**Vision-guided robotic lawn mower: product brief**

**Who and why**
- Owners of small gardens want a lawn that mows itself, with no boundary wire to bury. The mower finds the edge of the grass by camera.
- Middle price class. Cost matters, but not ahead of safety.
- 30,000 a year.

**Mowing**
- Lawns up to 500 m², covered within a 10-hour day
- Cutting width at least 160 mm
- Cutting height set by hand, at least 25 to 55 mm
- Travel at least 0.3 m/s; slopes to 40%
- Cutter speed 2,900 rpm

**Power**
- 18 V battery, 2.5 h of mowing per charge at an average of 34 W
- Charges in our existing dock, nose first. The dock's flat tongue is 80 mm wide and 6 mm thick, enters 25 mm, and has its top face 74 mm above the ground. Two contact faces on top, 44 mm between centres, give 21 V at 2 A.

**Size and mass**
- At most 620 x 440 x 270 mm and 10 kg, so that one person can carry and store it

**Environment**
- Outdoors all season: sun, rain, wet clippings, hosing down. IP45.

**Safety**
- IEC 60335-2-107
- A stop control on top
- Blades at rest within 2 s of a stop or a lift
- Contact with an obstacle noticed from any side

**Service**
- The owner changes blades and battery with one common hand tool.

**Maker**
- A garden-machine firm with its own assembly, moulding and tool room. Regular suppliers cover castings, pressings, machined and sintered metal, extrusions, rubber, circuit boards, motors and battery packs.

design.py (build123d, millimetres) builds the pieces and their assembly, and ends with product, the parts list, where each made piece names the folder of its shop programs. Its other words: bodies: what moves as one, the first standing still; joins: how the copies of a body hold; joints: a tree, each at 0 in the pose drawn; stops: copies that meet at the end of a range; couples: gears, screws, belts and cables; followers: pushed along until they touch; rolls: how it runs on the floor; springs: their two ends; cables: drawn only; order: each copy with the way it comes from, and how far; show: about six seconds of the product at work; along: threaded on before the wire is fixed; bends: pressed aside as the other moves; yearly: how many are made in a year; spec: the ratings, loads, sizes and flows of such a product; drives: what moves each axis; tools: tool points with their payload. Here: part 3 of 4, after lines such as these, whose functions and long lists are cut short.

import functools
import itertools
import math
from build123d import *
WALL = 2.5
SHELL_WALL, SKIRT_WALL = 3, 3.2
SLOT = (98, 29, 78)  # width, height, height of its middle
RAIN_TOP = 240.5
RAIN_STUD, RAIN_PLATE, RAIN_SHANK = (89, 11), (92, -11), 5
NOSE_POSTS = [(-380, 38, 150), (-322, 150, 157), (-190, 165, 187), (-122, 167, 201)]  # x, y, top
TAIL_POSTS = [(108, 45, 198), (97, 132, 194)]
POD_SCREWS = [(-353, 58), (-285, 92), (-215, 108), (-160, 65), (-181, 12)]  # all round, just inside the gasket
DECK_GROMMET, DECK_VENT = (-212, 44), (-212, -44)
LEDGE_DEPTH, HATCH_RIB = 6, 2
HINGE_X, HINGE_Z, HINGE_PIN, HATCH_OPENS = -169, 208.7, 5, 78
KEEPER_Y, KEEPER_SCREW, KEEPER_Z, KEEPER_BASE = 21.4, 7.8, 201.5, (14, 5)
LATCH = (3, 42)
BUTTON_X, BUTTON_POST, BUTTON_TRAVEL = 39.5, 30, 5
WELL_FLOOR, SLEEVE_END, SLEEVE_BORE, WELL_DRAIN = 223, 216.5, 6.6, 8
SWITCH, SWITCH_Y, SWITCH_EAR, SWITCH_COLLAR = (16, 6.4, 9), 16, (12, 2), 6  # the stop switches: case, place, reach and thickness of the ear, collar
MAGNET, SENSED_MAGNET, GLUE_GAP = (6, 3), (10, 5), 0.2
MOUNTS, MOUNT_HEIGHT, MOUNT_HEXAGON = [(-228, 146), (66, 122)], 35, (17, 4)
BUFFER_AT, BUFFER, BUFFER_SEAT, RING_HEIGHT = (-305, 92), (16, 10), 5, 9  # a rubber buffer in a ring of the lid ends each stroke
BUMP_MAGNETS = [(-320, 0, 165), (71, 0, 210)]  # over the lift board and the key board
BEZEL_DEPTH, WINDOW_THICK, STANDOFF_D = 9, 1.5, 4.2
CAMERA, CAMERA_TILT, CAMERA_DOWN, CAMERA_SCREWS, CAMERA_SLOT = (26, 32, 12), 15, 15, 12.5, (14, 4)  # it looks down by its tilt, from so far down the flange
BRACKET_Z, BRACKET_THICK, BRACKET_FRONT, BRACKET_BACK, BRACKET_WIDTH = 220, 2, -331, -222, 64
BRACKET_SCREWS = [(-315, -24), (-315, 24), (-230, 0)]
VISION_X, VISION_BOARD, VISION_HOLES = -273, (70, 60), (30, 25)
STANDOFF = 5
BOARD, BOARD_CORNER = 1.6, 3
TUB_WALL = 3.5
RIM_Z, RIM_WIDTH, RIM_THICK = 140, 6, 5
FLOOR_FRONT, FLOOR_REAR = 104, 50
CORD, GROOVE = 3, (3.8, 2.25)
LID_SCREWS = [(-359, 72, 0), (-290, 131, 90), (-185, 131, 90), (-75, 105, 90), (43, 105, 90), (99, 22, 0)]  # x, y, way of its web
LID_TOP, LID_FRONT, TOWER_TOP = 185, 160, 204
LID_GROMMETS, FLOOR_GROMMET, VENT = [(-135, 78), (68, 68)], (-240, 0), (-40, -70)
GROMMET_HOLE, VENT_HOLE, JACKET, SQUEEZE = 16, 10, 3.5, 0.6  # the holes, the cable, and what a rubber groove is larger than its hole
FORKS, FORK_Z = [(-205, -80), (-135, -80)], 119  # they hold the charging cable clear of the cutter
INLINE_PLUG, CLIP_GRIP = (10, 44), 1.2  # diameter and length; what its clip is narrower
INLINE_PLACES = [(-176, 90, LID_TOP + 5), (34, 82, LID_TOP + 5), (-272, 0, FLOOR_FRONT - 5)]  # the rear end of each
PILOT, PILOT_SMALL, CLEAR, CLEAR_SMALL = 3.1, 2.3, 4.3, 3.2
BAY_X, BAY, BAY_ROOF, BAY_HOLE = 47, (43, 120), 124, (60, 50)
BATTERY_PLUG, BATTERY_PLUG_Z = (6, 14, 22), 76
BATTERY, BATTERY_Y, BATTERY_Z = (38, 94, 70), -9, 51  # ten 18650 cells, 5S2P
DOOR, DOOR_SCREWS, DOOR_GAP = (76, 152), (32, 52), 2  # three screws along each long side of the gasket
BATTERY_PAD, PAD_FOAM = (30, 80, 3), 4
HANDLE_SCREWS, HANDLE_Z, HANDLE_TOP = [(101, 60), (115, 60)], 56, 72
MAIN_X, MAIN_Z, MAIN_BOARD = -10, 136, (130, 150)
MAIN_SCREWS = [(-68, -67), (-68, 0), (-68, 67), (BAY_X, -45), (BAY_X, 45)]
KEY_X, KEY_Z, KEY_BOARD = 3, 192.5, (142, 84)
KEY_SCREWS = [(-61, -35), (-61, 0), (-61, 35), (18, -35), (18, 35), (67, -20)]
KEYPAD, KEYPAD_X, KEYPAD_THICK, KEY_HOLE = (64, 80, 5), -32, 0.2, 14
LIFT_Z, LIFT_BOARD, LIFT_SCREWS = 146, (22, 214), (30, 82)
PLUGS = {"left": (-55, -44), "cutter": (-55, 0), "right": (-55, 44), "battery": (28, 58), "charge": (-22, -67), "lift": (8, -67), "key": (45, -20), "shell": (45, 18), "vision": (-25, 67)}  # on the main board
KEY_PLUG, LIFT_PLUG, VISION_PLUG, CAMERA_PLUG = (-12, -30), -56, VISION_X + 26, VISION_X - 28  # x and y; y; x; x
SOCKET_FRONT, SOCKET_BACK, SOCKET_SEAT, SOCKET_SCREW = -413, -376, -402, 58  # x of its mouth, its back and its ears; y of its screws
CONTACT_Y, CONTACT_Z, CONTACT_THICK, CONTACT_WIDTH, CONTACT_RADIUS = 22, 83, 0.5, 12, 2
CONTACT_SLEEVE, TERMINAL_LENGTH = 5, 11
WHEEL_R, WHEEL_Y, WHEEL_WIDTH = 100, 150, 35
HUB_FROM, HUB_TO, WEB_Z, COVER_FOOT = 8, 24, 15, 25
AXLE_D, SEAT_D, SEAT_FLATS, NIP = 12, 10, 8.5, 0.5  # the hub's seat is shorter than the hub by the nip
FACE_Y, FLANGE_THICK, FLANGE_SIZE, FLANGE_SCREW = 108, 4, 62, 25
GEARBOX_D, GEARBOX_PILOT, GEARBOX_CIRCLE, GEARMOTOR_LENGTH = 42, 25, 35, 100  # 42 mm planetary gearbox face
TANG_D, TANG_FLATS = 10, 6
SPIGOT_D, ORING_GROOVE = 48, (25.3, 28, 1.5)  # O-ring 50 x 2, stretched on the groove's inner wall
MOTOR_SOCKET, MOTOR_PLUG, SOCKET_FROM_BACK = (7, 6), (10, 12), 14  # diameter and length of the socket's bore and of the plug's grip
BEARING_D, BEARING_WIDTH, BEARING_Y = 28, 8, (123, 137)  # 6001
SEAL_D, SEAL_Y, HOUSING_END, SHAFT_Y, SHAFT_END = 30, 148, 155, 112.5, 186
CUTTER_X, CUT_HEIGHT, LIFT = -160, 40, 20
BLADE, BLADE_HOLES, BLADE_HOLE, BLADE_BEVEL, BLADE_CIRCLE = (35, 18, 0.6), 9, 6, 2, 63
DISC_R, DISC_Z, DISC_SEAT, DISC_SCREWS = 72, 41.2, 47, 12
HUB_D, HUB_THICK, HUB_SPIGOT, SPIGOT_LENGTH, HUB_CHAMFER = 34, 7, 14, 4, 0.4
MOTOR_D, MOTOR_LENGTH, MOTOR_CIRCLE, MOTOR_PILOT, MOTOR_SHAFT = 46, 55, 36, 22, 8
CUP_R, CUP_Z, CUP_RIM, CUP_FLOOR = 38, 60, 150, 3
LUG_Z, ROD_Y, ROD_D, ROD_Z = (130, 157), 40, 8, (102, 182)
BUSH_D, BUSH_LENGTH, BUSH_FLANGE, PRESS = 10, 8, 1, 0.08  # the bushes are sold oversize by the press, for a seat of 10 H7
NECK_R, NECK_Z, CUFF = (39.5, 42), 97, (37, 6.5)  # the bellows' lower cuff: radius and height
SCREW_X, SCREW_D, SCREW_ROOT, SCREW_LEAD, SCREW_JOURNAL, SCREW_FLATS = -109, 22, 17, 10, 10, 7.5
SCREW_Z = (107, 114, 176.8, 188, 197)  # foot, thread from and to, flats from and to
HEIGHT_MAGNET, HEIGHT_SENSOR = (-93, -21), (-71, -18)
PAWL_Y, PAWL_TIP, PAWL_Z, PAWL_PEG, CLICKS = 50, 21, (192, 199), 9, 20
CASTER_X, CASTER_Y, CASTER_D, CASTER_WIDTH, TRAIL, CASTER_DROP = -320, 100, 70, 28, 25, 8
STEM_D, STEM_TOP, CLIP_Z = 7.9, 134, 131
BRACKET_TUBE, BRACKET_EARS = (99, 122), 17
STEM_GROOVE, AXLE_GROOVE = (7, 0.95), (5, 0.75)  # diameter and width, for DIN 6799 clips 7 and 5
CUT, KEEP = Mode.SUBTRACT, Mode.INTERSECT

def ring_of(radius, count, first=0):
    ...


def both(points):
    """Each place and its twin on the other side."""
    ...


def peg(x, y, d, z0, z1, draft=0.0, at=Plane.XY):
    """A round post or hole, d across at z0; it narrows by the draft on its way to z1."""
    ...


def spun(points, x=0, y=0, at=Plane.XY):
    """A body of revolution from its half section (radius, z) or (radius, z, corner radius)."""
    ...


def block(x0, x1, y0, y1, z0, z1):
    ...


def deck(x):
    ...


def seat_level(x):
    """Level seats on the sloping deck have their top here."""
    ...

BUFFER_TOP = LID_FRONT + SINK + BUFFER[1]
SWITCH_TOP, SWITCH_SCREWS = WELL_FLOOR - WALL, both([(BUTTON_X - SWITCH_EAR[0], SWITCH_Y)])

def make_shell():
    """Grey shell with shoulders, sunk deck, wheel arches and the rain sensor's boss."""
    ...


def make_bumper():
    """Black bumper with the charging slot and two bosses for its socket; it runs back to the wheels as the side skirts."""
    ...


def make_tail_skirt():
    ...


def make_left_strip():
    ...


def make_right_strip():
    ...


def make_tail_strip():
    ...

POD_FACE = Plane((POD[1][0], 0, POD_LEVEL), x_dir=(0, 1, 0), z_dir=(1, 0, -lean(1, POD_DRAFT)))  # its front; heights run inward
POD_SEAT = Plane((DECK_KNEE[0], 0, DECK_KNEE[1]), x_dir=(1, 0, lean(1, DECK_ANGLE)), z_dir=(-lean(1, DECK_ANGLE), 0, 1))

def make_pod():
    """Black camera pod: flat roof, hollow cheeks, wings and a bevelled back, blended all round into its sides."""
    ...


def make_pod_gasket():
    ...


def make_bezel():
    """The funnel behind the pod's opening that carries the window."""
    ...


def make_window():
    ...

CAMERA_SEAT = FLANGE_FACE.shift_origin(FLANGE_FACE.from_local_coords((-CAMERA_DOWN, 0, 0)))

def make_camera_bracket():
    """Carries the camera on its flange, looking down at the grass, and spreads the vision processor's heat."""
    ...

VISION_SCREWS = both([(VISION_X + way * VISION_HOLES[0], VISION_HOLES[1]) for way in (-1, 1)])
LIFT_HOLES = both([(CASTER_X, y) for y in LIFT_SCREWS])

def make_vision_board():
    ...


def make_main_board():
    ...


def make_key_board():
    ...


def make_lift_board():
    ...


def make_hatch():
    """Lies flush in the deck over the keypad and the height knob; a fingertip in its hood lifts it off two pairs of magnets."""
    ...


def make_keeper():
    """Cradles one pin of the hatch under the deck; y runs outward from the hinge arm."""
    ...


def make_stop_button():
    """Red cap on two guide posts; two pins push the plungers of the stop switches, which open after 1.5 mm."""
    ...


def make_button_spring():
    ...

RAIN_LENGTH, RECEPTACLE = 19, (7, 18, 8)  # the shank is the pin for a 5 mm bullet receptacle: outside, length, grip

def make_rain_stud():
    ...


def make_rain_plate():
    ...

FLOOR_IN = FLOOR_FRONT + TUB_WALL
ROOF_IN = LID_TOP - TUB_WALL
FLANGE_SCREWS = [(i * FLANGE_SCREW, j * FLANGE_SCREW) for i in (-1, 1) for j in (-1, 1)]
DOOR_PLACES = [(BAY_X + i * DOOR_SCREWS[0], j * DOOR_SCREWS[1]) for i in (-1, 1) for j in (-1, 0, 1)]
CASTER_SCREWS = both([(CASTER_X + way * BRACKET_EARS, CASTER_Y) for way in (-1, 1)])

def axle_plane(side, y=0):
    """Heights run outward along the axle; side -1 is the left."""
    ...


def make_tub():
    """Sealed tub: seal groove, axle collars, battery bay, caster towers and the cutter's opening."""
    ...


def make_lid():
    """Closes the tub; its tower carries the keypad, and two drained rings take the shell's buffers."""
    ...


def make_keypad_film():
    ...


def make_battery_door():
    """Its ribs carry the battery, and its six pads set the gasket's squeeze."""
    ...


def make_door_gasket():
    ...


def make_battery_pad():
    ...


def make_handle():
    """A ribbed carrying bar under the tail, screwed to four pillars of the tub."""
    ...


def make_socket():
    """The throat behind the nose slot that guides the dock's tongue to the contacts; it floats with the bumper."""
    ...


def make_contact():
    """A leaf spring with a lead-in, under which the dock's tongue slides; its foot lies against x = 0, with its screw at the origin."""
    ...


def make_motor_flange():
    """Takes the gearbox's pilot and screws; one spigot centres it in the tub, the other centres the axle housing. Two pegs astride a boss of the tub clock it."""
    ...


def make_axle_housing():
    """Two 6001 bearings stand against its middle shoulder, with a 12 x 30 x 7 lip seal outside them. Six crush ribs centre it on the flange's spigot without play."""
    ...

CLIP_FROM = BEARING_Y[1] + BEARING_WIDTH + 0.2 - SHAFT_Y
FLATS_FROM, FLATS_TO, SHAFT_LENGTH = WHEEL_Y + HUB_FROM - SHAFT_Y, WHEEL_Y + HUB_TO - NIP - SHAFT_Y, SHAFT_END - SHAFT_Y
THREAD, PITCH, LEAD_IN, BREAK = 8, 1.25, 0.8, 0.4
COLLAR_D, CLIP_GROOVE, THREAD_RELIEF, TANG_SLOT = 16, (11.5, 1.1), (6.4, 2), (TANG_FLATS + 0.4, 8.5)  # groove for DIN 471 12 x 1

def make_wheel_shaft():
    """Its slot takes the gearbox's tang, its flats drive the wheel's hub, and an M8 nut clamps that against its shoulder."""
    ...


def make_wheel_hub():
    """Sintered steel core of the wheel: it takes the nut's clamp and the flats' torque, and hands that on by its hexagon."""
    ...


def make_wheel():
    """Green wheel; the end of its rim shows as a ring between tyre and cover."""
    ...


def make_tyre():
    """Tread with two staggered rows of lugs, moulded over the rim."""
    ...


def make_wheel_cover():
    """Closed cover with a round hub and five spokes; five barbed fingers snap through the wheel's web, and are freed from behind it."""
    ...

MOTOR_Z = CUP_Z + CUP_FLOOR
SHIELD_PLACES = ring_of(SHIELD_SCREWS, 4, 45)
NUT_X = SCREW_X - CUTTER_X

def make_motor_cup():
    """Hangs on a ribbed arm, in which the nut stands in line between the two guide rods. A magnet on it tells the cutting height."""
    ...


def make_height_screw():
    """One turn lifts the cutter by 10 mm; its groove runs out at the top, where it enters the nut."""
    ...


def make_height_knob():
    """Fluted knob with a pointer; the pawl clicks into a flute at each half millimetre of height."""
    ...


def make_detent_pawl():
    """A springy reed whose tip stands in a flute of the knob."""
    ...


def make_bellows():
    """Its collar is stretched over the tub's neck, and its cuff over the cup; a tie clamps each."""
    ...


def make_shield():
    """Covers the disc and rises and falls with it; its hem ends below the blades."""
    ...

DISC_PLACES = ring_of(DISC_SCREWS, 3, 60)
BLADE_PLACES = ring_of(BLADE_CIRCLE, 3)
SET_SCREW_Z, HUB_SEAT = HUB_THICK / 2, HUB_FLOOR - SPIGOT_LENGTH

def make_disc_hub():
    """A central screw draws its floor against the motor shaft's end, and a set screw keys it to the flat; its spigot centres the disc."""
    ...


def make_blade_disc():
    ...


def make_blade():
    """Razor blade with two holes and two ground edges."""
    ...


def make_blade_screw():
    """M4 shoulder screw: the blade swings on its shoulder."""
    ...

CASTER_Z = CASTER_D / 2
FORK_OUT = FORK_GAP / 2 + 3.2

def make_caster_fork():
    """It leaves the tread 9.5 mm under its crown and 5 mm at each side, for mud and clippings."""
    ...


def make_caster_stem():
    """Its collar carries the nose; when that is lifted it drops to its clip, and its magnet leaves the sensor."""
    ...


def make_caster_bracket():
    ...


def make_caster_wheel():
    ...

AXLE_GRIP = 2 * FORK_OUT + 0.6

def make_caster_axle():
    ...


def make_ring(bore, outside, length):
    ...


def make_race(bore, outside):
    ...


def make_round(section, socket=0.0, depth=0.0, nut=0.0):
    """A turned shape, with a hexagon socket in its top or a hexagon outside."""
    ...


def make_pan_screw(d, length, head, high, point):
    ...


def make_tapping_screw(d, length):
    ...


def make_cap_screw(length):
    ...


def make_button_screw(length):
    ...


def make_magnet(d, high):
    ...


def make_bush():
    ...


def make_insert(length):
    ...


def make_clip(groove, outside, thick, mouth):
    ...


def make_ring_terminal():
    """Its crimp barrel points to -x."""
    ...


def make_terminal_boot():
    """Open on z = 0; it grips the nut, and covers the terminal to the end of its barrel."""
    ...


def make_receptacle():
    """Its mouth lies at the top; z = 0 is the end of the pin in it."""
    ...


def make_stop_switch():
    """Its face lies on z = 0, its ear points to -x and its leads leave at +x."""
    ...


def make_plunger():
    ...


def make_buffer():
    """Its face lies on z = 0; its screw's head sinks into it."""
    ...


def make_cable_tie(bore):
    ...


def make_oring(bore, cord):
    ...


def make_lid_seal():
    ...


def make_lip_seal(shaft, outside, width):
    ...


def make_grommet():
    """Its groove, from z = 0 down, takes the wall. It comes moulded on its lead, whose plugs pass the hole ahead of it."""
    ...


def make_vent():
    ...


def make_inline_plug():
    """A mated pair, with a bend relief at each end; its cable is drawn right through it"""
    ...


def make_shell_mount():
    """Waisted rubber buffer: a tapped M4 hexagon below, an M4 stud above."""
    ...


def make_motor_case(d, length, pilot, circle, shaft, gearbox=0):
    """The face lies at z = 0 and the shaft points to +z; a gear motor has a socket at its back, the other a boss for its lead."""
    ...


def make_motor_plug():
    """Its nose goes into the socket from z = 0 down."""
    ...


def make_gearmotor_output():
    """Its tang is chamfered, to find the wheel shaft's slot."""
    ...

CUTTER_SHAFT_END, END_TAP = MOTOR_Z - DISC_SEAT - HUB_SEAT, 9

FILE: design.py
def make_cutter_shaft():
    """It has a flat, and its end is tapped M4."""
    end = CUTTER_SHAFT_END
    with BuildPart() as shaft:
        add(spun([(0, -19.9), (MOTOR_SHAFT / 2 - 0.01, -19.9), (MOTOR_SHAFT / 2 - 0.01, end - 0.5), (MOTOR_SHAFT / 2 - 0.5, end), (2, end), (2, end - END_TAP), (0, end - END_TAP)]))
        add(block(MOTOR_SHAFT / 2 - 1, 6, -5, 5, end - 8, end), mode=CUT)
    return shaft.part


def make_pack(length, width, high, radius):
    with BuildPart() as pack:
        with BuildSketch():
            RectangleRounded(length, width, radius)
        extrude(amount=high)
    return pack.part


def make_camera():
    """The back lies at z = 0 and the M12 lens points to +z."""
    with BuildPart() as camera:
        with BuildSketch():
            RectangleRounded(*CAMERA[:2], 3)
        extrude(amount=CAMERA[2])
        add(spun([(0, 12), (8, 12), (8, 16), (6, 16), (6, 19), (7, 19), (7, 24), (5, 24), (4, 23), (0, 23.8)]))
        add([peg(0, y, CLEAR_SMALL, 0, CAMERA[2]) for y in (-CAMERA_SCREWS, CAMERA_SCREWS)], mode=CUT)
    return camera.part


# ================================================================ the mower
LEVEL, UP = (0, 0, 0), (180, 0, 0)  # UP turns a screw so that it is driven upward
SIDES = (-1, 1)  # left, right
MOTOR_PLUG_X, MOTOR_PLUG_Y = -GEARBOX_D / 2 - 1, FACE_Y - GEARMOTOR_LENGTH + SOCKET_FROM_BACK
ELECTRODES = [(*RAIN_STUD, RAIN_TOP), (*RAIN_PLATE, RAIN_TOP - 1)]


def at(x, y, z, turn=LEVEL):
    return Location((x, y, z), turn)


def on_axle(side, y, u=0, v=0, turn=LEVEL):
    return axle_plane(side, y).location * at(u, v, 0, turn)


def on_cutter(x, y, z, turn=LEVEL):
    return at(CUTTER_X + x, y, z, turn)


def on_caster(side, z, x=0, y=0, turn=LEVEL):
    return at(CASTER_X + x, side * CASTER_Y + y, z, turn)


def on_blade(k, x, z, turn=LEVEL):
    return on_cutter(0, 0, z, (0, 0, 120 * k)) * at(BLADE_CIRCLE + x, 0, 0, turn)


def on_contact(side, x):
    """Behind the socket; -x points to the middle."""
    return at(x, side * CONTACT_Y, CONTACT_Z, (0, 90, 0)) * at(0, 0, 0, (0, 0, 90 * side))


def copies(name, *numbers):
    return [f"{name}-{k}" for k in numbers]


def every(name, count):
    return copies(name, *range(1, count + 1))


if __name__ == "__main__":
    large_screw, long_screw, small_screw = make_tapping_screw(3.9, 13), make_tapping_screw(3.9, 19), make_tapping_screw(2.9, 9.5)
    m3_screw, m4_screw = make_pan_screw(3, 10, 5.6, 2.4, 0.36), make_cap_screw(10)
    insert, magnet, bush = make_insert(6), make_magnet(*MAGNET), make_bush()
    inner_ring, outer_ring = make_race(AXLE_D, 17.1), make_race(17.7, BEARING_D)
    VISION_Z, SEAT = BRACKET_Z + BRACKET_THICK - STANDOFF, seat_level(DECK_GROMMET[0]) + 1
    assembly = Compound(children=[
        at(0, 0, 0) * make_tub(),  # Tub-1
        at(0, 0, 0) * make_lid(),  # Lid-1
        at(0, 0, RIM_Z - GROOVE[1] / 2) * make_lid_seal(),  # Lid seal-1
        *[at(x, y, RIM_Z + TUB_WALL) * large_screw for x, y, _ in both(LID_SCREWS)],  # Lid screw
        *[at(*place) * make_grommet() for place in [(*p, LID_TOP) for p in LID_GROMMETS] + [(*FLOOR_GROMMET, FLOOR_FRONT, UP), (*DECK_GROMMET, SEAT)]],  # Grommet
        *[at(*place) * make_vent() for place in ((*VENT, LID_TOP), (*DECK_VENT, SEAT - TUB_WALL, UP))],  # Vent plug
        *[at(*place, (0, -90, 0)) * make_inline_plug() for place in INLINE_PLACES],  # Inline plug
        at(0, 0, 0) * make_handle(),  # Handle-1
        *[at(x, y, HANDLE_TOP - 3, UP) * large_screw for x, y in both(HANDLE_SCREWS)],  # Handle screw
        # skin
        at(0, 0, 0) * make_shell(),  # Shell-1
        at(0, 0, 0) * make_bumper(),  # Bumper-1
        at(0, 0, 0) * make_tail_skirt(),  # Tail skirt-1
        at(0, 0, 0) * make_left_strip(),  # Left strip-1
        at(0, 0, 0) * make_right_strip(),  # Right strip-1
        at(0, 0, 0) * make_tail_strip(),  # Tail strip-1
        *[at(x, y, top - WALL, UP) * large_screw for x, y, top in both(NOSE_POSTS + TAIL_POSTS)],  # Skirt screw
        *[at(x, y, RIM_Z) * make_shell_mount() for x, y in both(MOUNTS)],  # Shell mount
        *[at(x, y, RIM_Z + MOUNT_HEIGHT, UP) * insert for x, y in both(MOUNTS)],  # Mount insert
        *[at(x, y, RIM_Z - 4, UP) * m4_screw for x, y in both(MOUNTS)],  # Mount screw
        *[at(x, y, BUFFER_TOP, UP) * make_buffer() for x, y in both([BUFFER_AT])],  # Stop buffer
        *[at(x, y, BUFFER_TOP - BUFFER_SEAT, UP) * large_screw for x, y in both([BUFFER_AT])],  # Buffer screw
        *[at(*place) * make_magnet(*SENSED_MAGNET) for place in BUMP_MAGNETS],  # Bump magnet
        at(*ELECTRODES[0]) * make_rain_stud(),  # Rain stud-1
        at(*ELECTRODES[1]) * make_rain_plate(),  # Rain plate-1
        *[at(x, y, z - RAIN_LENGTH) * make_receptacle() for x, y, z in ELECTRODES],  # Rain receptacle
        # camera pod
        at(0, 0, 0) * make_pod(),  # Camera pod-1
        POD_SEAT.location * make_pod_gasket(),  # Pod gasket-1
        *[at(x, y, seat_level(x) - SHELL_WALL, UP) * small_screw for x, y in both(POD_SCREWS)],  # Pod screw
        POD_FACE.offset(WALL).location * make_bezel(),  # Window bezel-1
        POD_FACE.offset(BEZEL_DEPTH).location * make_window(),  # Camera window-1
        at(0, 0, 0) * make_camera_bracket(),  # Camera bracket-1
        *[at(x, y, BRACKET_Z, UP) * small_screw for x, y in BRACKET_SCREWS],  # Bracket screw
        CAMERA_SEAT.location * make_camera(),  # Camera-1
        *[CAMERA_SEAT.location * at(0, y, -BRACKET_THICK, UP) * make_round([(1.5, -0.9), (2.1, -0.9), (2.1, 0), (3.15, 0), (3.15, 1.5), (1.5, 1.5)]) for y in (-CAMERA_SCREWS, CAMERA_SCREWS)],  # Camera nut
        *[CAMERA_SEAT.location * at(0, y, CAMERA[2]) * make_pan_screw(3, 16, 5.6, 2.4, 0.36) for y in (-CAMERA_SCREWS, CAMERA_SCREWS)],  # Camera screw
        *[at(x, y, BRACKET_Z + BRACKET_THICK, UP) * make_ring(3, STANDOFF_D, STANDOFF) for x, y in VISION_SCREWS],  # Standoff
        at(VISION_X, 0, VISION_Z - 0.25) * make_pack(30, 30, 3.5, 1),  # Thermal pad-1
        at(VISION_X, 0, VISION_Z, UP) * make_vision_board(),  # Vision board-1
        *[at(x, y, VISION_Z - BOARD, UP) * make_pan_screw(3, 6, 5.6, 2.4, 0.36) for x, y in VISION_SCREWS],  # Vision screw
        # hatch and stop button
        at(0, 0, 0) * make_hatch(),  # Hatch-1
        *[at(HINGE_X, side * KEEPER_Y, 0, (0, 0, 90 - 90 * side)) * make_keeper() for side in SIDES],  # Hinge keeper
        *[at(HINGE_X, side * (KEEPER_Y + KEEPER_SCREW), KEEPER_Z - KEEPER_BASE[1], UP) * make_tapping_screw(2.9, 13) for side in SIDES],  # Keeper screw
        *[at(x, y, deck(x) - LEDGE_DEPTH + 0.1) * magnet for x, y in both([LATCH])],  # Hatch magnet
        *[at(x, y, deck(x) - LEDGE_DEPTH - MAGNET[1] - 0.1) * magnet for x, y in both([LATCH])],  # Ledge magnet
        at(0, 0, 0) * make_stop_button(),  # Stop button-1
        *[at(BUTTON_X, side * SWITCH_Y, SWITCH_TOP) * make_stop_switch() for side in SIDES],  # Stop switch
        *[at(BUTTON_X, side * SWITCH_Y, SWITCH_TOP) * make_plunger() for side in SIDES],  # Switch plunger
        *[at(x, y, SWITCH_TOP - SWITCH_EAR[1], UP) * small_screw for x, y in SWITCH_SCREWS],  # Switch screw
        *[at(BUTTON_X, side * BUTTON_POST, WELL_FLOOR) * make_button_spring() for side in SIDES],  # Button spring
        *[at(BUTTON_X, side * BUTTON_POST, SLEEVE_END, UP) * make_ring(3.2, 9, 0.8) for side in SIDES],  # Button washer
        *[at(BUTTON_X, side * BUTTON_POST, SLEEVE_END - 0.8, UP) * small_screw for side in SIDES],  # Button screw
        # boards, battery and charging
        at(MAIN_X, 0, MAIN_Z) * make_main_board(),  # Main board-1
        *[at(x, y, MAIN_Z + BOARD) * small_screw for x, y in MAIN_SCREWS],  # Main board screw
        at(KEY_X, 0, KEY_Z) * make_key_board(),  # Key board-1
        *[at(x, y, KEY_Z, UP) * small_screw for x, y in KEY_SCREWS],  # Key board screw
        at(KEYPAD_X, 0, TOWER_TOP) * make_keypad_film(),  # Keypad film-1
        at(CASTER_X, 0, LIFT_Z, UP) * make_lift_board(),  # Lift board-1
        *[at(x, y, LIFT_Z - BOARD, UP) * small_screw for x, y in LIFT_HOLES],  # Lift board screw
        at(BAY_X, BATTERY_Y, BATTERY_Z) * make_pack(*BATTERY, 9),  # Battery-1
        at(*BAY_HOLE, BATTERY_PLUG_Z) * make_pack(*BATTERY_PLUG, 2.5),  # Battery plug-1
        at(BAY_X, BATTERY_Y, BAY_ROOF - PAD_FOAM) * make_battery_pad(),  # Battery pad-1
        at(0, 0, 0) * make_battery_door(),  # Battery door-1
        at(BAY_X, 0, FLOOR_REAR - DOOR_GAP) * make_door_gasket(),  # Door gasket-1
        *[at(x, y, FLOOR_REAR, UP) * insert for x, y in DOOR_PLACES],  # Door insert
        *[at(x, y, FLOOR_REAR - DOOR_GAP - TUB_WALL, UP) * m4_screw for x, y in DOOR_PLACES],  # Door screw
        at(0, 0, 0) * make_socket(),  # Charging socket-1
        *[at(SOCKET_SEAT + WALL, side * SOCKET_SCREW, SLOT[2], (0, 90, 0)) * large_screw for side in SIDES],  # Socket screw
        *[at(SOCKET_BACK, side * CONTACT_Y, CONTACT_Z) * make_contact() for side in SIDES],  # Charging contact
        *[at(SOCKET_BACK - CONTACT_THICK, side * CONTACT_Y, CONTACT_Z, (0, -90, 0)) * m3_screw for side in SIDES],  # Contact screw
        *[on_contact(side, SOCKET_BACK) * make_ring(CLEAR_SMALL, CONTACT_SLEEVE, WALL) for side in SIDES],  # Contact sleeve
        *[on_contact(side, SOCKET_BACK + WALL) * make_ring_terminal() for side in SIDES],  # Ring terminal
        *[on_contact(side, SOCKET_BACK + WALL + 0.8) * make_round([(1.5, 0), (2.75, 0), (3.2, 0.3), (3.2, 2.1), (2.6, 2.4), (2.2, 4), (1.5, 4)], nut=5.5) for side in SIDES],  # Contact nut
        *[on_contact(side, SOCKET_BACK + WALL) * make_terminal_boot() for side in SIDES],  # Terminal boot
        # wheel drives
        *[on_axle(side, FACE_Y) * make_motor_case(GEARBOX_D, GEARMOTOR_LENGTH, GEARBOX_PILOT, GEARBOX_CIRCLE, TANG_D, 45) for side in SIDES],  # Wheel gearmotor
        *[on_axle(side, FACE_Y) * make_gearmotor_output() for side in SIDES],  # Gearmotor output
        *[at(MOTOR_PLUG_X, side * MOTOR_PLUG_Y, WHEEL_R, (0, -90, 0)) * make_motor_plug() for side in SIDES],  # Motor plug
        *[on_axle(side, FACE_Y) * make_motor_flange() for side in SIDES],  # Motor flange
        *[on_axle(side, FACE_Y + FLANGE_THICK, u, v) * m4_screw for side in SIDES for u, v in ring_of(GEARBOX_CIRCLE / 2, 4)],  # Gearbox screw
        *[on_axle(side, y + ORING_GROOVE[2] / 2) * make_oring(50, 2) for side in SIDES for y in (FACE_Y, FACE_Y + FLANGE_THICK)],  # Flange O-ring
        *[on_axle(side, FACE_Y + FLANGE_THICK) * make_axle_housing() for side in SIDES],  # Axle housing
        *[on_axle(side, FACE_Y + 2 * FLANGE_THICK, u, v) * long_screw for side in SIDES for u, v in FLANGE_SCREWS],  # Axle screw
        *[on_axle(side, y) * outer_ring for side in SIDES for y in BEARING_Y],  # Bearing outer ring
        *[on_axle(side, y) * inner_ring for side in SIDES for y in BEARING_Y],  # Bearing inner ring
        *[on_axle(side, SHAFT_Y) * make_wheel_shaft() for side in SIDES],  # Wheel shaft
        *[on_axle(side, SHAFT_Y + CLIP_FROM + 0.1) * make_clip(CLIP_GROOVE[0], 15.5, 1, 2) for side in SIDES],  # Circlip
        *[on_axle(side, SEAL_Y) * make_lip_seal(AXLE_D, SEAL_D, HOUSING_END - SEAL_Y) for side in SIDES],  # Axle seal
        *[on_axle(side, WHEEL_Y) * make_wheel() for side in SIDES],  # Drive wheel
        *[on_axle(side, WHEEL_Y) * make_wheel_hub() for side in SIDES],  # Wheel hub
        *[on_axle(side, WHEEL_Y) * make_tyre() for side in SIDES],  # Tyre

        *[on_axle(side, WHEEL_Y + HUB_TO) * make_ring(8.4, 24, 2) for side in SIDES],  # Wheel washer
        *[on_axle(side, WHEEL_Y + HUB_TO + 2) * make_round([(4, 0), (6.5, 0), (7.5, 0.8), (7.5, 6), (6.1, 6.8), (5.2, 9.2), (4, 9.2)], nut=13) for side in SIDES],  # Wheel nut
        *[on_axle(side, WHEEL_Y) * make_wheel_cover() for side in SIDES],  # Wheel cover
        # cutter and height adjuster
        *[on_cutter(NUT_X, side * ROD_Y, ROD_Z[0]) * make_round([(0, 0), (3.2, 0), (4, 0.8), (4, 79.2), (3.2, 80), (0, 80)]) for side in SIDES],  # Guide rod
        on_cutter(0, 0, 0) * make_motor_cup(),  # Motor cup-1
        at(*HEIGHT_MAGNET, CUP_RIM - SENSED_MAGNET[1]) * make_magnet(*SENSED_MAGNET),  # Height magnet-1
        *[on_cutter(NUT_X, side * ROD_Y, z, turn) * bush for side in SIDES for z, turn in zip(LUG_Z, (LEVEL, UP))],  # Guide bush
        on_cutter(0, 0, MOTOR_Z, UP) * make_motor_case(MOTOR_D, MOTOR_LENGTH, MOTOR_PILOT, MOTOR_CIRCLE, MOTOR_SHAFT),  # Cutter motor-1
        on_cutter(0, 0, MOTOR_Z, UP) * make_cutter_shaft(),  # Cutter shaft-1
        on_cutter(0, 0, CUP_Z - 3.5) * make_lip_seal(MOTOR_SHAFT, 16, 5),  # Cutter seal-1
        *[on_cutter(x, y, CUP_Z, UP) * make_ring(4.1, 7.2, 1) for x, y in ring_of(MOTOR_CIRCLE / 2, 4)],  # Sealing washer
        *[on_cutter(x, y, CUP_Z - 1, UP) * make_button_screw(10) for x, y in ring_of(MOTOR_CIRCLE / 2, 4)],  # Cutter motor screw
        on_cutter(0, 0, 0) * make_bellows(),  # Bellows-1
        on_cutter(0, 0, NECK_Z + 2) * make_cable_tie(2 * NECK_R[1] + 3),  # Bellows tie-1
        on_cutter(0, 0, CUP_Z + 1.2) * make_cable_tie(2 * CUFF[0] + 3.4),  # Cuff tie-1
        on_cutter(0, 0, 0) * make_shield(),  # Blade shield-1
        *[on_cutter(x, y, CUP_Z - WALL, UP) * large_screw for x, y in SHIELD_PLACES],  # Shield screw
        on_cutter(0, 0, DISC_SEAT) * make_disc_hub(),  # Disc hub-1
        on_cutter(MOTOR_SHAFT / 2 + 11, 0, DISC_SEAT + SET_SCREW_Z, (0, 90, 0)) * make_round([(0, -12), (1.55, -12), (2, -11.5), (2, 0), (0, 0)], 2, 2.5),  # Hub set screw-1
        on_cutter(0, 0, DISC_SEAT - SPIGOT_LENGTH, UP) * make_button_screw(10),  # Hub screw-1
        on_cutter(0, 0, 0) * make_blade_disc(),  # Blade disc-1
        *[on_cutter(x, y, DISC_SEAT - WALL, UP) * make_button_screw(8) for x, y in DISC_PLACES],  # Disc screw
        *[on_blade(k, 0, DISC_Z, UP) * insert for k in range(3)],  # Blade insert
        *[on_blade(k, BLADE_HOLES, CUT_HEIGHT) * make_blade() for k in range(3)],  # Blade
        *[on_blade(k, 0, CUT_HEIGHT, UP) * make_blade_screw() for k in range(3)],  # Blade screw
        at(SCREW_X, 0, 0) * make_height_screw(),  # Height screw-1
        at(SCREW_X, 0, LID_TOP - 1.4) * make_oring(SCREW_JOURNAL, 2),  # Screw O-ring-1
        at(SCREW_X, 0, 0) * make_height_knob(),  # Height knob-1
        at(SCREW_X, 0, SCREW_Z[4] + WALL) * large_screw,  # Knob screw-1
        at(SCREW_X, PAWL_Y, 0, (0, 0, -90)) * make_detent_pawl(),  # Detent pawl-1
        at(SCREW_X, PAWL_Y, PAWL_Z[1]) * make_tapping_screw(2.9, 13),  # Pawl screw-1
        # casters
        *[on_caster(side, 0) * make_caster_bracket() for side in SIDES],  # Caster bracket
        *[at(x, y, FLOOR_FRONT - TUB_WALL, UP) * large_screw for x, y in CASTER_SCREWS],  # Caster screw
        *[on_caster(side, z, turn=turn) * bush for side in SIDES for z, turn in ((BRACKET_TUBE[0] - BUSH_FLANGE, LEVEL), (BRACKET_TUBE[1] + BUSH_FLANGE, UP))],  # Caster bush
        *[on_caster(side, 0) * make_caster_stem() for side in SIDES],  # Caster stem
        *[on_caster(side, CLIP_Z) * make_clip(STEM_GROOVE[0], 14, 0.9, 5.8) for side in SIDES],  # Stem clip
        *[on_caster(side, STEM_TOP) * magnet for side in SIDES],  # Lift magnet
        *[on_caster(side, 0) * make_caster_fork() for side in SIDES],  # Caster fork
        *[on_caster(side, CASTER_Z, TRAIL, turn=(90, 0, 0)) * make_caster_wheel() for side in SIDES],  # Caster wheel
        *[on_caster(side, CASTER_Z, TRAIL, -FORK_OUT, (90, 0, 0)) * make_caster_axle() for side in SIDES],  # Caster axle
        *[on_caster(side, CASTER_Z, TRAIL, AXLE_GRIP - FORK_OUT + 0.72, (90, 0, 0)) * make_clip(AXLE_GROOVE[0], 11, 0.7, 4.1) for side in SIDES],  # Axle clip
    ])

GREY, BLACK, GREEN = "#4c4d53 plastic", "#1e1e1e plastic", "#68a526 plastic"
MADE = {
    "Shell": ("ASA", GREY), "Hatch": ("ASA", GREY), "Camera pod": ("ASA", "#262626 plastic"), "Window bezel": ("ASA", BLACK), "Camera window": ("PC", "clear"), "Stop button": ("ASA", "#d5372c plastic"),
    "Bumper": ("PP", BLACK), "Tail skirt": ("PP", BLACK), "Left strip": ("ASA", GREEN), "Right strip": ("ASA", GREEN), "Tail strip": ("ASA", GREEN), "Hinge keeper": ("acetal (POM)", BLACK),
    "Rain stud": ("stainless steel 304", "stainless steel"), "Rain plate": ("stainless steel 304", "blackened steel"), "Button spring": ("stainless steel 304", "stainless steel"),
    "Pod gasket": ("foam", "black foam"), "Door gasket": ("foam", "black foam"), "Battery pad": ("foam", "black foam"), "Keypad film": ("PC", "clear"), "Camera bracket": ("aluminium 5052-H32", "black anodised"),
    "Tub": ("PC-ABS", BLACK), "Lid": ("PC-ABS", BLACK), "Battery door": ("PC-ABS", BLACK), "Handle": ("PP-GF30", BLACK), "Charging socket": ("PP-GF30", BLACK), "Charging contact": ("phosphor bronze", "nickel"),
    "Main board": ("FR4", "green"), "Key board": ("FR4", "green"), "Lift board": ("FR4", "green"), "Vision board": ("FR4", "green"),
    "Motor flange": ("PBT-GF30", BLACK), "Axle housing": ("PBT-GF30", BLACK), "Wheel shaft": ("stainless steel 303", "stainless steel"), "Wheel hub": ("sintered stainless steel", "stainless steel"),
    "Drive wheel": ("PP-GF30", GREEN), "Tyre": ("TPE", "#1a1a1a plastic"), "Wheel cover": ("ASA", BLACK),
    "Motor cup": ("PA6-GF30", BLACK), "Bellows": ("rubber EPDM", "black rubber"), "Blade shield": ("PP", BLACK), "Disc hub": ("aluminium 6061-T6", "aluminium"), "Blade disc": ("PA6-GF30", BLACK),
    "Blade": ("stainless steel 420", "stainless steel"), "Blade screw": ("stainless steel 304", "stainless steel"),
    "Height screw": ("acetal (POM)", "white plastic"), "Height knob": ("ASA", GREEN), "Detent pawl": ("acetal (POM)", BLACK),
    "Caster bracket": ("PP-GF30", BLACK), "Caster stem": ("stainless steel 304", "stainless steel"), "Caster fork": ("PA6-GF30", BLACK), "Caster wheel": ("PP", BLACK), "Caster axle": ("stainless steel 304", "stainless steel"),
}
# The screws of the blades, disc, hub, motors and shell mounts come with a nylon locking patch. The wheel bearings are the 2RS kind.
# The lift magnets are glued with their north pole up, toward the marked face of their sensors.
STANDARD = {
    "TAPPING 3.9x13": ["Lid screw", "Handle screw", "Skirt screw", "Socket screw", "Shield screw", "Knob screw", "Caster screw", "Buffer screw"], "TAPPING 3.9x19": ["Axle screw"], "TAPPING 2.9x13": ["Pawl screw", "Keeper screw"],
    "TAPPING 2.9x9.5": ["Pod screw", "Bracket screw", "Button screw", "Switch screw", "Main board screw", "Key board screw", "Lift board screw"],
    "ISO4762 M4x10": ["Mount screw", "Door screw", "Gearbox screw"], "ISO7380 M4x10": ["Cutter motor screw", "Hub screw"], "ISO7380 M4x8": ["Disc screw"], "ISO4026 M4x12": ["Hub set screw"],
    "ISO7045 M3x6": ["Vision screw"], "ISO7045 M3x16": ["Camera screw"], "ISO7045 M3x10": ["Contact screw"], "ISO10511 M3": ["Contact nut"], "ISO7040 M8": ["Wheel nut"], "CLINCH M3": ["Camera nut"],
    "INSERT M4x6": ["Mount insert", "Door insert", "Blade insert"], "STANDOFF M3x5": ["Standoff"], "MAGNET 6x3": ["Hatch magnet", "Ledge magnet", "Lift magnet"], "MAGNET 10x5": ["Bump magnet", "Height magnet"],
    "BEARING 6001": ["Bearing outer ring", "Bearing inner ring"], "ORING 50x2": ["Flange O-ring"], "ORING 10x2": ["Screw O-ring"], "ISO2338 8x80": ["Guide rod"], "DIN6799 7": ["Stem clip"], "DIN6799 5": ["Axle clip"],
}


def tapped(d, pitch, places, start, end, male=False):
    return [{"male": male, "d": d, "pitch": pitch, "from": [x, y, start], "to": [x, y, end]} for x, y in places]


def unit(name, material, finish, grams, **more):
    return {"bought": name, "material": material, "finish": finish, "grams": grams, **more}


GEARMOTOR = "brushless planetary gear motor 42 mm, 18 V 20 W, 100:1, 3300 rpm at the rotor, with Hall encoder and 8-pole socket"
CUTTER_MOTOR = "brushless motor 46 mm, 18 V 55 W, 2900 rpm, with Hall encoder and two 608 bearings"
STOP_SWITCH = "sealed plunger switch, normally closed, gold contacts, 5.5 mm stroke, IP67, with leads"
pieces = {name: {"folder": name.lower().replace(" ", "_"), "material": material, "finish": finish} for name, (material, finish) in MADE.items()}
pieces |= {name: {"bought": kind} for kind, names in STANDARD.items() for name in names}
pieces |= {
    "Wheel gearmotor": unit(GEARMOTOR, "steel", "zinc steel", 640, threads=tapped(4, 0.7, ring_of(GEARBOX_CIRCLE / 2, 4), 0, -8)),
    "Gearmotor output": unit(GEARMOTOR, "steel", "steel", 18),
    "Cutter motor": unit(CUTTER_MOTOR, "steel", "zinc steel", 410, threads=tapped(4, 0.7, ring_of(MOTOR_CIRCLE / 2, 4), 0, -8)),
    "Cutter shaft": unit(CUTTER_MOTOR, "stainless steel 420", "stainless steel", 13, threads=tapped(4, 0.7, [(0, 0)], CUTTER_SHAFT_END, CUTTER_SHAFT_END - END_TAP + 0.5)),
    "Motor plug": unit("keyed 8-pole motor plug, 5 A, moulded on its cable", "TPE", BLACK, 2),
    "Stop switch": unit(STOP_SWITCH, "PBT-GF30", BLACK, 1.8),
    "Switch plunger": unit(STOP_SWITCH, "acetal (POM)", "white plastic", 0.15),
    "Battery": unit("lithium-ion battery pack 18 V 7 Ah, 5S2P of 18650 cells, with protection board, thermistor and lead", "PVC", "#2a62b8 plastic", 550),
    "Battery plug": unit("keyed 3-pole plug pair MR30, 15 A", "PA6", "#e0b020 plastic", 3),
    "Inline plug": unit("sealed inline plug pair, 5-pole, 2 A, IP67", "TPE", BLACK, 9),
    "Camera": unit("camera module 2.8 V 0.2 W, 1/4 inch global shutter, 24-way parallel flat cable, with M12 x 0.5 lens of 2.5 mm", "ABS", BLACK, 18),
    "Shell mount": unit("waisted rubber buffer 15 x 35, M4 stud and M4 tapped hexagon foot", "rubber EPDM", "black rubber", 15, threads=tapped(4, 0.7, [(0, 0)], 0, 7) + tapped(4, 0.7, [(0, 0)], MOUNT_HEIGHT, MOUNT_HEIGHT + 7, True)),
    "Stop buffer": unit("screw-on rubber buffer 16 x 10 with steel washer", "rubber EPDM", "black rubber", 2.5),
    "Lid seal": unit("silicone O-ring cord 3 mm, spliced", "silicone", "#b5482f rubber", 11),
    "Grommet": unit("rubber grommet for a 16 mm hole, moulded on a 3.5 mm cable", "rubber EPDM", "black rubber", 2),
    "Vent plug": unit("snap-in breather vent with PTFE membrane, for a 10 mm hole", "TPE", BLACK, 1),
    "Axle seal": unit("shaft lip seal 12 x 30 x 7", "rubber NBR", "black rubber", 6),
    "Cutter seal": unit("shaft lip seal 8 x 16 x 5", "rubber NBR", "black rubber", 2),
    "Circlip": unit("circlip DIN 471 12 x 1", "spring steel", "blackened steel", 0.5, flexible=True),
    **{name: unit("flanged plain bush 8 x 10 x 8", "acetal (POM)", "#d8d2b0 plastic", 0.4) for name in ("Caster bush", "Guide bush")},
    **{name: unit("cable tie 3.6 x 370, UV-stable", "PA6", BLACK, 1.3, flexible=True) for name in ("Bellows tie", "Cuff tie")},
    "Sealing washer": unit("bonded sealing washer M4, 4.1 x 7.2 x 1, with NBR lip", "stainless steel 304", "stainless steel", 0.2),
    "Button washer": unit("wide washer ISO 7093 M3", "stainless steel 304", "stainless steel", 0.3),
    "Wheel washer": unit("wide washer ISO 7093 M8", "stainless steel 304", "stainless steel", 6.3),
    "Contact sleeve": unit("brass spacer 3.2 x 5 x 2.5", "brass C360", "nickel", 0.25),
    "Ring terminal": unit("crimp ring terminal M3", "copper", "tin", 0.6),
    "Terminal boot": unit("insulating boot for an M3 ring terminal, grease-filled", "rubber EPDM", "black rubber", 0.6),
    "Rain receptacle": unit("crimp bullet receptacle 5 mm, insulated", "brass C360", "tin", 1.2),
    "Thermal pad": unit("self-adhesive acrylic thermal pad 30 x 30 x 3.5, 3 W/mK", "rubber", "#8fa8c8 rubber", 8),
}
for name in ("Lid screw", "Handle screw", "Skirt screw", "Socket screw", "Shield screw", "Knob screw", "Caster screw", "Axle screw", "Pawl screw", "Keeper screw", "Pod screw", "Button screw", "Mount screw", "Door screw",
             "Cutter motor screw", "Disc screw", "Hub set screw", "Hub screw", "Buffer screw", "Switch screw", "Contact screw", "Contact nut", "Wheel nut", "Stem clip", "Axle clip"):  # out in the wet
    pieces[name] |= {"material": "stainless steel 304", "finish": "stainless steel"}
pieces["Left strip"]["set"] = pieces["Right strip"]["set"] = pieces["Tail strip"]["set"] = True
pieces["Detent pawl"]["flexible"] = pieces["Keypad film"]["flexible"] = True
pieces["Wheel shaft"]["threads"] = tapped(THREAD, PITCH, [(0, 0)], FLATS_TO + THREAD_RELIEF[1], SHAFT_LENGTH, True)
pieces["Blade screw"]["threads"] = tapped(4, 0.7, [(0, 0)], -7.2, -2.2, True)
pieces["Disc hub"]["threads"] = tapped(4, 0.7, DISC_PLACES, 0, HUB_THICK) + [{"male": False, "d": 4, "pitch": 0.7, "from": [HUB_D / 2, 0, SET_SCREW_Z], "to": [MOTOR_SHAFT / 2, 0, SET_SCREW_Z]}]

Z, DOWN, FORE, AFT = [0, 0, 1], [0, 0, -1], [-1, 0, 0], [1, 0, 0]
VIEW = [round(v, 4) for v in CAMERA_SEAT.z_dir]
HANDS = [("left", 1, -1), ("right", 2, 1)]  # name, number of the copy, side


def put(names, way=None, travel=30, **more):
    return {"put": [names] if isinstance(names, str) else names, **({"from": way, "travel": travel} if way else {}), **more}


def group(name, *steps):
    return {"group": name, "steps": list(steps)}


def bearing(k):
    return [f"Bearing outer ring-{k}", f"Bearing inner ring-{k}"]


def axle_steps(hand, k, side):
    out, back, four = [0, side, 0], [0, -side, 0], range(4 * k - 3, 4 * k + 1)
    return [group(f"{hand} motor", put(f"Motor flange-{k}"), put([f"Wheel gearmotor-{k}", f"Gearmotor output-{k}"], back), put(copies("Gearbox screw", *four), out), put(f"Flange O-ring-{2 * k - 1}", back, 120)),
            group(f"{hand} axle", put(f"Axle housing-{k}"), put(bearing(2 * k - 1), back), put(f"Wheel shaft-{k}", back, 90), put(bearing(2 * k), out, 60), put(f"Circlip-{k}", out, 50), put(f"Axle seal-{k}", out, 50),
                  put(f"Flange O-ring-{2 * k}", back)),
            put(f"@{hand} motor", out, 130), put(f"@{hand} axle", out), put(copies("Axle screw", *four), out, 40), put(f"Motor plug-{k}", path=[[-7, 0, 0], [0, 0, 60]])]


def caster_steps(hand, k, side):
    return [group(f"{hand} spindle", put(f"Caster bracket-{k}"), put(f"Caster bush-{2 * k - 1}", DOWN), put(f"Caster bush-{2 * k}", Z), put(f"Caster stem-{k}", DOWN, 50), put(f"Stem clip-{k}", FORE), put(f"Lift magnet-{k}", Z)),
            put(f"@{hand} spindle", DOWN, 50), put(copies("Caster screw", k, k + 2), DOWN),
            group(f"{hand} fork", put(f"Caster fork-{k}"), put(f"Caster wheel-{k}", DOWN, 70), put(f"Caster axle-{k}", [0, -1, 0], 50), put(f"Axle clip-{k}", FORE)), put(f"@{hand} fork", DOWN)]


def wheel_steps(hand, k, side):
    out = [0, side, 0]
    return [group(f"{hand} tread", put(f"Drive wheel-{k}"), put(f"Tyre-{k}", in_place="poured"), put(f"Wheel hub-{k}", [0, -side, 0])), put(f"@{hand} tread", out, 50), put(f"Wheel washer-{k}", out), put(f"Wheel nut-{k}", out), put(f"Wheel cover-{k}", out)]


# The gear motor's tang is turned upright on the bench, and the wheel shaft by its flats to match.
order = [
    put("Tub-1"), put(every("Door insert", 6), DOWN), put("Grommet-3", DOWN), put(every("Guide rod", 2), Z, 60),
    group("cutter", put("Motor cup-1"), put(copies("Guide bush", 1, 3), DOWN), put(copies("Guide bush", 2, 4), Z), put("Cutter seal-1", Z, 110), put(["Cutter motor-1", "Cutter shaft-1"], Z, 120), put(every("Sealing washer", 4), DOWN), put(every("Cutter motor screw", 4), DOWN),
          put("Height magnet-1", Z), put("Height screw-1", DOWN, 70, lead=SCREW_LEAD, at=[SCREW_X, 0, CUP_RIM])),
    put("@cutter", Z, 140),
    *[step for hand in HANDS for step in axle_steps(*hand) + caster_steps(*hand)],
    put("Main board-1", Z), put(every("Main board screw", 5), Z),
    group("lid", put("Lid-1"), put("Key board-1", DOWN, 70), put(every("Key board screw", 6), DOWN, 70), put("Lift board-1", DOWN), put(every("Lift board screw", 4), DOWN), put("Keypad film-1", Z),
          put(["Grommet-1", "Grommet-2", "Vent plug-1"], Z)),
    put("Lid seal-1", Z), put("@lid", Z, 80), put(every("Lid screw", 12), Z),
    put("Screw O-ring-1", Z), put("Height knob-1", Z), put("Knob screw-1", Z), put("Detent pawl-1", Z), put("Pawl screw-1", Z), put(every("Inline plug", 2), Z), put("Inline plug-3", DOWN),
    *[step for hand in HANDS for step in wheel_steps(*hand)],
    group("vision", put("Camera bracket-1"), put(every("Standoff", 4), Z), put(every("Camera nut", 2), [-v for v in VIEW], 10), put("Camera-1", VIEW), put(every("Camera screw", 2), VIEW),
          put("Thermal pad-1", DOWN), put("Vision board-1", DOWN), put(every("Vision screw", 4), DOWN)),
    group("eye", put("Window bezel-1"), put("Camera window-1", AFT)),
    group("pod", put("Camera pod-1"), put("@eye", path=[[10, 0, 0], [0, 0, -70]]), put("@vision", DOWN, 70), put(every("Bracket screw", 3), DOWN, 60)),
    group("bumper", put("Bumper-1"), put(["Left strip-1", "Right strip-1"], Z)), group("tail", put("Tail skirt-1"), put("Tail strip-1", Z)),
    group("hatch", put("Hatch-1"), put(every("Hatch magnet", 2), DOWN)),
    group("socket", put("Charging socket-1"), put(every("Contact sleeve", 2), AFT), put(every("Charging contact", 2), FORE, 50), put(every("Contact screw", 2), FORE, 50), put(every("Ring terminal", 2), AFT), put(every("Contact nut", 2), AFT),
          put(every("Terminal boot", 2), AFT)),
    group("shell", put("Shell-1"), put(every("Mount insert", 4) + every("Bump magnet", 2), DOWN), put(every("Ledge magnet", 2) + ["Rain stud-1", "Rain plate-1", "Grommet-4"], Z), put(every("Rain receptacle", 2) + ["Vent plug-2"], DOWN),
          put("@hatch", turn={"at": [HINGE_X, 0, HINGE_Z], "axis": [0, -1, 0], "angle": 20}, path=[[27, 0, 5], [0, 0, 60]]),
          put(every("Hinge keeper", 2), DOWN), put(every("Keeper screw", 2), DOWN),
          *[put([f"Stop switch-{k}", f"Switch plunger-{k}"], DOWN) for k in (1, 2)], put(every("Switch screw", 2), DOWN), put(every("Stop buffer", 2), DOWN), put(every("Buffer screw", 2), DOWN),
          put(every("Button spring", 2), Z), put("Stop button-1", Z, 40), put(every("Button washer", 2), DOWN), put(every("Button screw", 2), DOWN),
          put("Pod gasket-1", Z), put("@pod", Z, 70), put(every("Pod screw", 10), DOWN), put(every("Shell mount", 4), DOWN),
          put("@bumper", DOWN, 120), put("@tail", DOWN, 60), put(every("Skirt screw", 12), DOWN, 90), put("@socket", DOWN, 70), put(every("Socket screw", 2), AFT)),
    put("@shell", Z, 220), put(every("Mount screw", 4), DOWN), put("Handle-1", DOWN, 80), put(every("Handle screw", 4), DOWN, 80),
    put("Bellows-1", DOWN, 70), put("Bellows tie-1", in_place="tied"), put("Cuff tie-1", in_place="tied"), put("Disc hub-1", DOWN), put("Hub screw-1", DOWN), put("Hub set screw-1", AFT), put("Blade shield-1", DOWN), put(every("Shield screw", 4), DOWN),
    group("disc", put("Blade disc-1"), put(every("Blade insert", 3), DOWN), put(every("Blade", 3), DOWN), put(every("Blade screw", 3), DOWN)), put("@disc", DOWN), put(every("Disc screw", 3), DOWN),
    put("Battery pad-1", DOWN, 90), put(["Battery-1", "Battery plug-1"], DOWN, 90), group("door", put("Battery door-1"), put("Door gasket-1", Z)), put("@door", DOWN), put(every("Door screw", 6), DOWN),
]

bodies = {
    "frame": ["Tub-1"],
    "cutter": ["Motor cup-1", "Cutter motor-1", "Cutter seal-1", "Blade shield-1", "Height magnet-1", "Cuff tie-1", *every("Guide bush", 4), *every("Sealing washer", 4), *every("Cutter motor screw", 4), *every("Shield screw", 4)],
    "disc": ["Cutter shaft-1", "Disc hub-1", "Hub set screw-1", "Hub screw-1", "Blade disc-1", *every("Disc screw", 3), *every("Blade insert", 3), *every("Blade screw", 3)],
    "knob": ["Height screw-1", "Height knob-1", "Knob screw-1"],
    "hatch": ["Hatch-1", *every("Hatch magnet", 2)],
    "button": ["Stop button-1", *every("Button washer", 2), *every("Button screw", 2)],
    **{f"blade {k}": [f"Blade-{k}"] for k in (1, 2, 3)},
}
joints = [
    {"name": "cutting height", "type": "slide", "on": "frame", "moves": "cutter", "at": [SCREW_X, ROD_Y, sum(LUG_Z) / 2], "axis": Z, "range": [-LIFT, LIFT]},
    {"name": "height knob", "type": "hinge", "on": "frame", "moves": "knob", "at": [SCREW_X, 0, ROOF_IN], "axis": DOWN, "range": [-360 * LIFT / SCREW_LEAD, 360 * LIFT / SCREW_LEAD], "holds_by": ["Detent pawl-1", "Height knob-1"]},
    {"name": "blade disc", "type": "hinge", "on": "cutter", "moves": "disc", "at": [CUTTER_X, 0, MOTOR_Z], "axis": Z},
    *[{"name": f"blade {k}", "type": "hinge", "on": "disc", "moves": f"blade {k}", "at": [CUTTER_X + x, y, CUT_HEIGHT], "axis": Z} for k, (x, y) in enumerate(BLADE_PLACES, 1)],
    {"name": "hatch", "type": "hinge", "on": "frame", "moves": "hatch", "at": [HINGE_X, 0, HINGE_Z], "axis": [0, -1, 0], "range": [0, HATCH_OPENS], "holds_by": "hand"},  # it falls shut, and magnets keep it so
    {"name": "stop button", "type": "slide", "on": "frame", "moves": "button", "at": [BUTTON_X, 0, WELL_FLOOR], "axis": DOWN, "range": [0, BUTTON_TRAVEL]},
]
joins = [
    *[[name, "Tub-1", "press"] for name in every("Door insert", 6) + ["Guide rod-1"]], *[[name, "Shell-1", "press"] for name in every("Mount insert", 4) + ["Rain stud-1", "Rain plate-1"]],
    *[[name, "Blade disc-1", "press"] for name in every("Blade insert", 3)], *[[name, "Camera bracket-1", "press"] for name in every("Standoff", 4) + every("Camera nut", 2)],
    *[[name, "Shell-1", "glue"] for name in every("Bump magnet", 2) + every("Ledge magnet", 2) + ["Pod gasket-1"]], *[[name, "Hatch-1", "glue"] for name in every("Hatch magnet", 2)], ["Height magnet-1", "Motor cup-1", "glue"],
    ["Left strip-1", "Bumper-1", "stake"], ["Right strip-1", "Bumper-1", "stake"], ["Tail strip-1", "Tail skirt-1", "stake"],
    ["Window bezel-1", "Camera pod-1", "glue"], ["Camera window-1", "Window bezel-1", "glue"], ["Keypad film-1", "Lid-1", "glue"],
    ["Battery pad-1", "Tub-1", "glue"], ["Door gasket-1", "Battery door-1", "glue"], ["Thermal pad-1", "Camera bracket-1", "glue"], *[[name, "Motor cup-1", "press"] for name in every("Guide bush", 4)],
    ["Grommet-1", "Lid-1", "snap"], ["Grommet-2", "Lid-1", "snap"], ["Grommet-3", "Tub-1", "snap"], ["Grommet-4", "Shell-1", "snap"], ["Vent plug-1", "Lid-1", "snap"], ["Vent plug-2", "Shell-1", "snap"],
    ["Rain receptacle-1", "Rain stud-1", "press"], ["Rain receptacle-2", "Rain plate-1", "press"],
    ["Cutter seal-1", "Motor cup-1", "press"], ["Bellows-1", "Tub-1", "press"], ["Bellows tie-1", "Bellows-1", "clamp"],
    ["Cuff tie-1", "Motor cup-1", "clamp"],  # it grips the cup through the bellows' cuff
]
for hand, k, side in HANDS:
    turning = ["Wheel shaft", "Gearmotor output", "Circlip", "Drive wheel", "Wheel hub", "Tyre", "Wheel washer", "Wheel nut", "Wheel cover"]
    bodies |= {f"{hand} wheel": [f"{name}-{k}" for name in turning] + copies("Bearing inner ring", 2 * k - 1, 2 * k),
               f"{hand} caster": [f"{name}-{k}" for name in ("Caster stem", "Stem clip", "Lift magnet", "Caster fork", "Caster axle", "Axle clip")], f"{hand} caster wheel": [f"Caster wheel-{k}"],
               f"{hand} plunger": [f"Switch plunger-{k}"]}
    joints += [{"name": f"{hand} wheel", "type": "hinge", "on": "frame", "moves": f"{hand} wheel", "at": [0, side * BEARING_Y[1], WHEEL_R], "axis": [0, -1, 0]},
               {"name": f"{hand} caster", "type": "turn-slide", "on": "frame", "moves": f"{hand} caster", "at": [CASTER_X, side * CASTER_Y, FLOOR_FRONT], "axis": DOWN, "range": {"slide": [0, CASTER_DROP], "turn": [-180, 180]}, "lifted": True},
               {"name": f"{hand} caster wheel", "type": "hinge", "on": f"{hand} caster", "moves": f"{hand} caster wheel", "at": [CASTER_X + TRAIL, side * CASTER_Y, CASTER_Z], "axis": [0, -1, 0]},
               {"name": f"{hand} stop switch", "type": "slide", "on": "frame", "moves": f"{hand} plunger", "at": [BUTTON_X, side * SWITCH_Y, SWITCH_TOP], "axis": DOWN, "range": [0, BUTTON_TRAVEL + 0.5]}]
    joins += [[f"Tyre-{k}", f"Drive wheel-{k}", "overmould"], [f"Wheel cover-{k}", f"Drive wheel-{k}", "snap"], [f"Axle seal-{k}", f"Axle housing-{k}", "press"], [f"Circlip-{k}", f"Wheel shaft-{k}", "snap"],
              [f"Caster fork-{k}", f"Caster stem-{k}", "press"], [f"Stem clip-{k}", f"Caster stem-{k}", "snap"], [f"Axle clip-{k}", f"Caster axle-{k}", "snap"], [f"Lift magnet-{k}", f"Caster stem-{k}", "glue"],
              [f"Wheel hub-{k}", f"Drive wheel-{k}", "press"], [f"Motor plug-{k}", f"Wheel gearmotor-{k}", "press"], [f"Contact sleeve-{k}", "Charging socket-1", "press"], [f"Terminal boot-{k}", f"Contact nut-{k}", "press"]]
    for n in (2 * k - 1, 2 * k):
        joins += [[f"Bearing outer ring-{n}", f"Axle housing-{k}", "press"], [f"Bearing inner ring-{n}", f"Wheel shaft-{k}", "press"], [f"Caster bush-{n}", f"Caster bracket-{k}", "press"]]


def cable(d, *points, finish="black rubber"):
    """Each point is a place and a heading, and a body if that is not the frame."""
    return {"d": d, "finish": finish, "through": [[body[0] if body else "frame", list(place), list(heading)] for place, heading, *body in points]}


def plug(name, high):
    return (*PLUGS[name], MAIN_Z + BOARD + high)


def inline(k, way):
    """Straight through an inline plug."""
    x, y, z = INLINE_PLACES[k]
    return [((u, y, z), way) for u in (x - INLINE_PLUG[1], x)[::way[0]]]


def through(x, y, top, way):
    """Straight through a grommet."""
    return [((x, y, z), way) for z in (top - 6, top + 2.5)[::way[2]]]


LEFT, RIGHT = [0, -1, 0], [0, 1, 0]
# Rails: VBAT 18 V (15 to 21 V) from the battery, 10 A fuse and 5 mohm shunt; DOCK 21 V 2 A from the charging contacts, by a 3 A fuse, a
#   charge switch that the controller closes between 0 and 45 C, and a diode into VBAT; +5V 3 A by a TPS5430 from VBAT; +3V3 0.8 A by an
#   AMS1117 from +5V; on the vision board 3.3 V and 1.8 V from its module, and 2.8 V and 1.2 V for the camera by two AP2127K.
# Wheel gear motors (1.4 A, limited to 3 A) and cutter motor (3.5 A, limited to 7 A): an MCT8316ZT of 8 A each on the main board. One cable each
#   carries three phases of 0.75 mm2 and the Hall encoder's five wires to an 8.5 A Micro-Fit plug.
# Brakes: each wheel's driver shorts its phases, for as long as the mower is stopped. The cutter brakes into three 1 ohm resistors.
# Stop button: two normally closed switches, by the shell cable to two latches. Either cuts the cutter's driver and brakes all three motors,
#   until the button is up and the controller is told to start. A broken lead stops the mower too.
# Lift sensors: lift cable to two analogue inputs, and to two comparators that cut and brake the cutter.
#   The controller also stops the cutter when the rear bump sensor reads the shell pulled up.
# Power key: by the key cable to a latch on the TPS5430's enable pin; without +5V the drivers sleep. The dock starts it too.
# I2C: the other keys, lamps, display and rear bump sensor by the key cable; the front bump sensor by the lift cable; the height sensor on the main board.
# Rain electrodes: bullet receptacles and shell cable to an analogue input. Sleeves and the boards' cable plugs aren't drawn
# The battery unplugs in its bay, and the shell at three inline plugs in clips; loops let shell and lid be lifted 90 mm to reach their plugs.
# Camera: flat cable to the vision board, which the vision cable feeds and links to the controller. Battery thermistor: third core of its cable.
cables = [
    cable(4, ((BAY_X - 8, BATTERY_Y + BATTERY[1] / 2, 112), RIGHT), ((33, 53, 97), DOWN), ((33, 51, BATTERY_PLUG_Z), DOWN), ((BAY_X, 50, BATTERY_PLUG_Z - 13.5), AFT), ((*BAY_HOLE, BATTERY_PLUG_Z), Z), finish="red rubber"),
    cable(4, ((*BAY_HOLE, BATTERY_PLUG_Z + BATTERY_PLUG[2]), Z), ((*BAY_HOLE, 150), Z), ((45, 54, 167), [-1, 0.25, 0]), (plug("battery", 11), DOWN), finish="red rubber"),
    *[cable(5, ((MOTOR_PLUG_X - MOTOR_PLUG[1], side * MOTOR_PLUG_Y, WHEEL_R), FORE), ((-54, side * 25, 110), [-1, side * 0.3, 1.2]), ((-73, side * 33, 121), [-1, side * 0.4, 0.1]), ((-91, side * 41, 144), Z), ((-73, side * 44, 167), AFT), (plug(hand, 10), DOWN))
      for hand, _, side in HANDS],
    cable(5, ((CUTTER_X + 14, 0, MOTOR_Z + MOTOR_LENGTH + 2), Z, "cutter"), ((CUTTER_X + 14, 0, 131), Z, "cutter"), ((CUTTER_X + 8, 32, CUP_RIM + 4), [0.1, 1, 0], "cutter"), ((-130, 64, 161), [1, 0.3, 0.2]), ((-96, 56, 173), [0.8, -0.6, 0.1]),
          ((-78, 24, 174), [0.5, -0.85, 0]), (plug("cutter", 10), DOWN)),
    *[cable(1.5, ((SOCKET_BACK + WALL + 1.9, side * (CONTACT_Y - TERMINAL_LENGTH), CONTACT_Z), [0, -side, 0]), ((-361, side * 0.8, CONTACT_Z), AFT), finish=finish) for side, finish in zip(SIDES, ("red rubber", "black rubber"))],
    cable(JACKET, ((-361, 0, CONTACT_Z), AFT), ((-339, 9, 91), [1, 0, 0.4]), *inline(2, AFT), ((-255, 0, 91.5), [1, 0, -0.35]), *through(*FLOOR_GROMMET, FLOOR_IN + 0.5, Z), ((-238, -16, 124), [0.15, -1, 0]), ((-227, -64, 121), [0.35, -1, 0]),
          *[((*fork, FORK_Z), AFT) for fork in FORKS], ((-95, -80, 135), [1, 0, 0.7]), ((-40, -71, 159), [1, 0.2, 0]), (plug("charge", 7), DOWN)),
    cable(3, ((CASTER_X, LIFT_PLUG, LIFT_Z - BOARD - 6), DOWN), ((CASTER_X + 13, LIFT_PLUG - 4, 126), [1, -0.4, 0]), ((-190, -90, 130), AFT), ((-100, -83, 150), [1, 0.1, 0.4]), ((-14, -74, 166), [1, 0.2, 0]), (plug("lift", 6), DOWN)),
    cable(4, (plug("key", 6), Z), ((33, -9, 161), [-1, 1, 0]), ((6, 22, 165), [-1, 1, 0]), ((-20, 22, 165), [-1, -1, 0]), ((-19, -12, 167), [0.3, -1, 0]), ((*KEY_PLUG, KEY_Z - 6), Z), finish="grey rubber"),
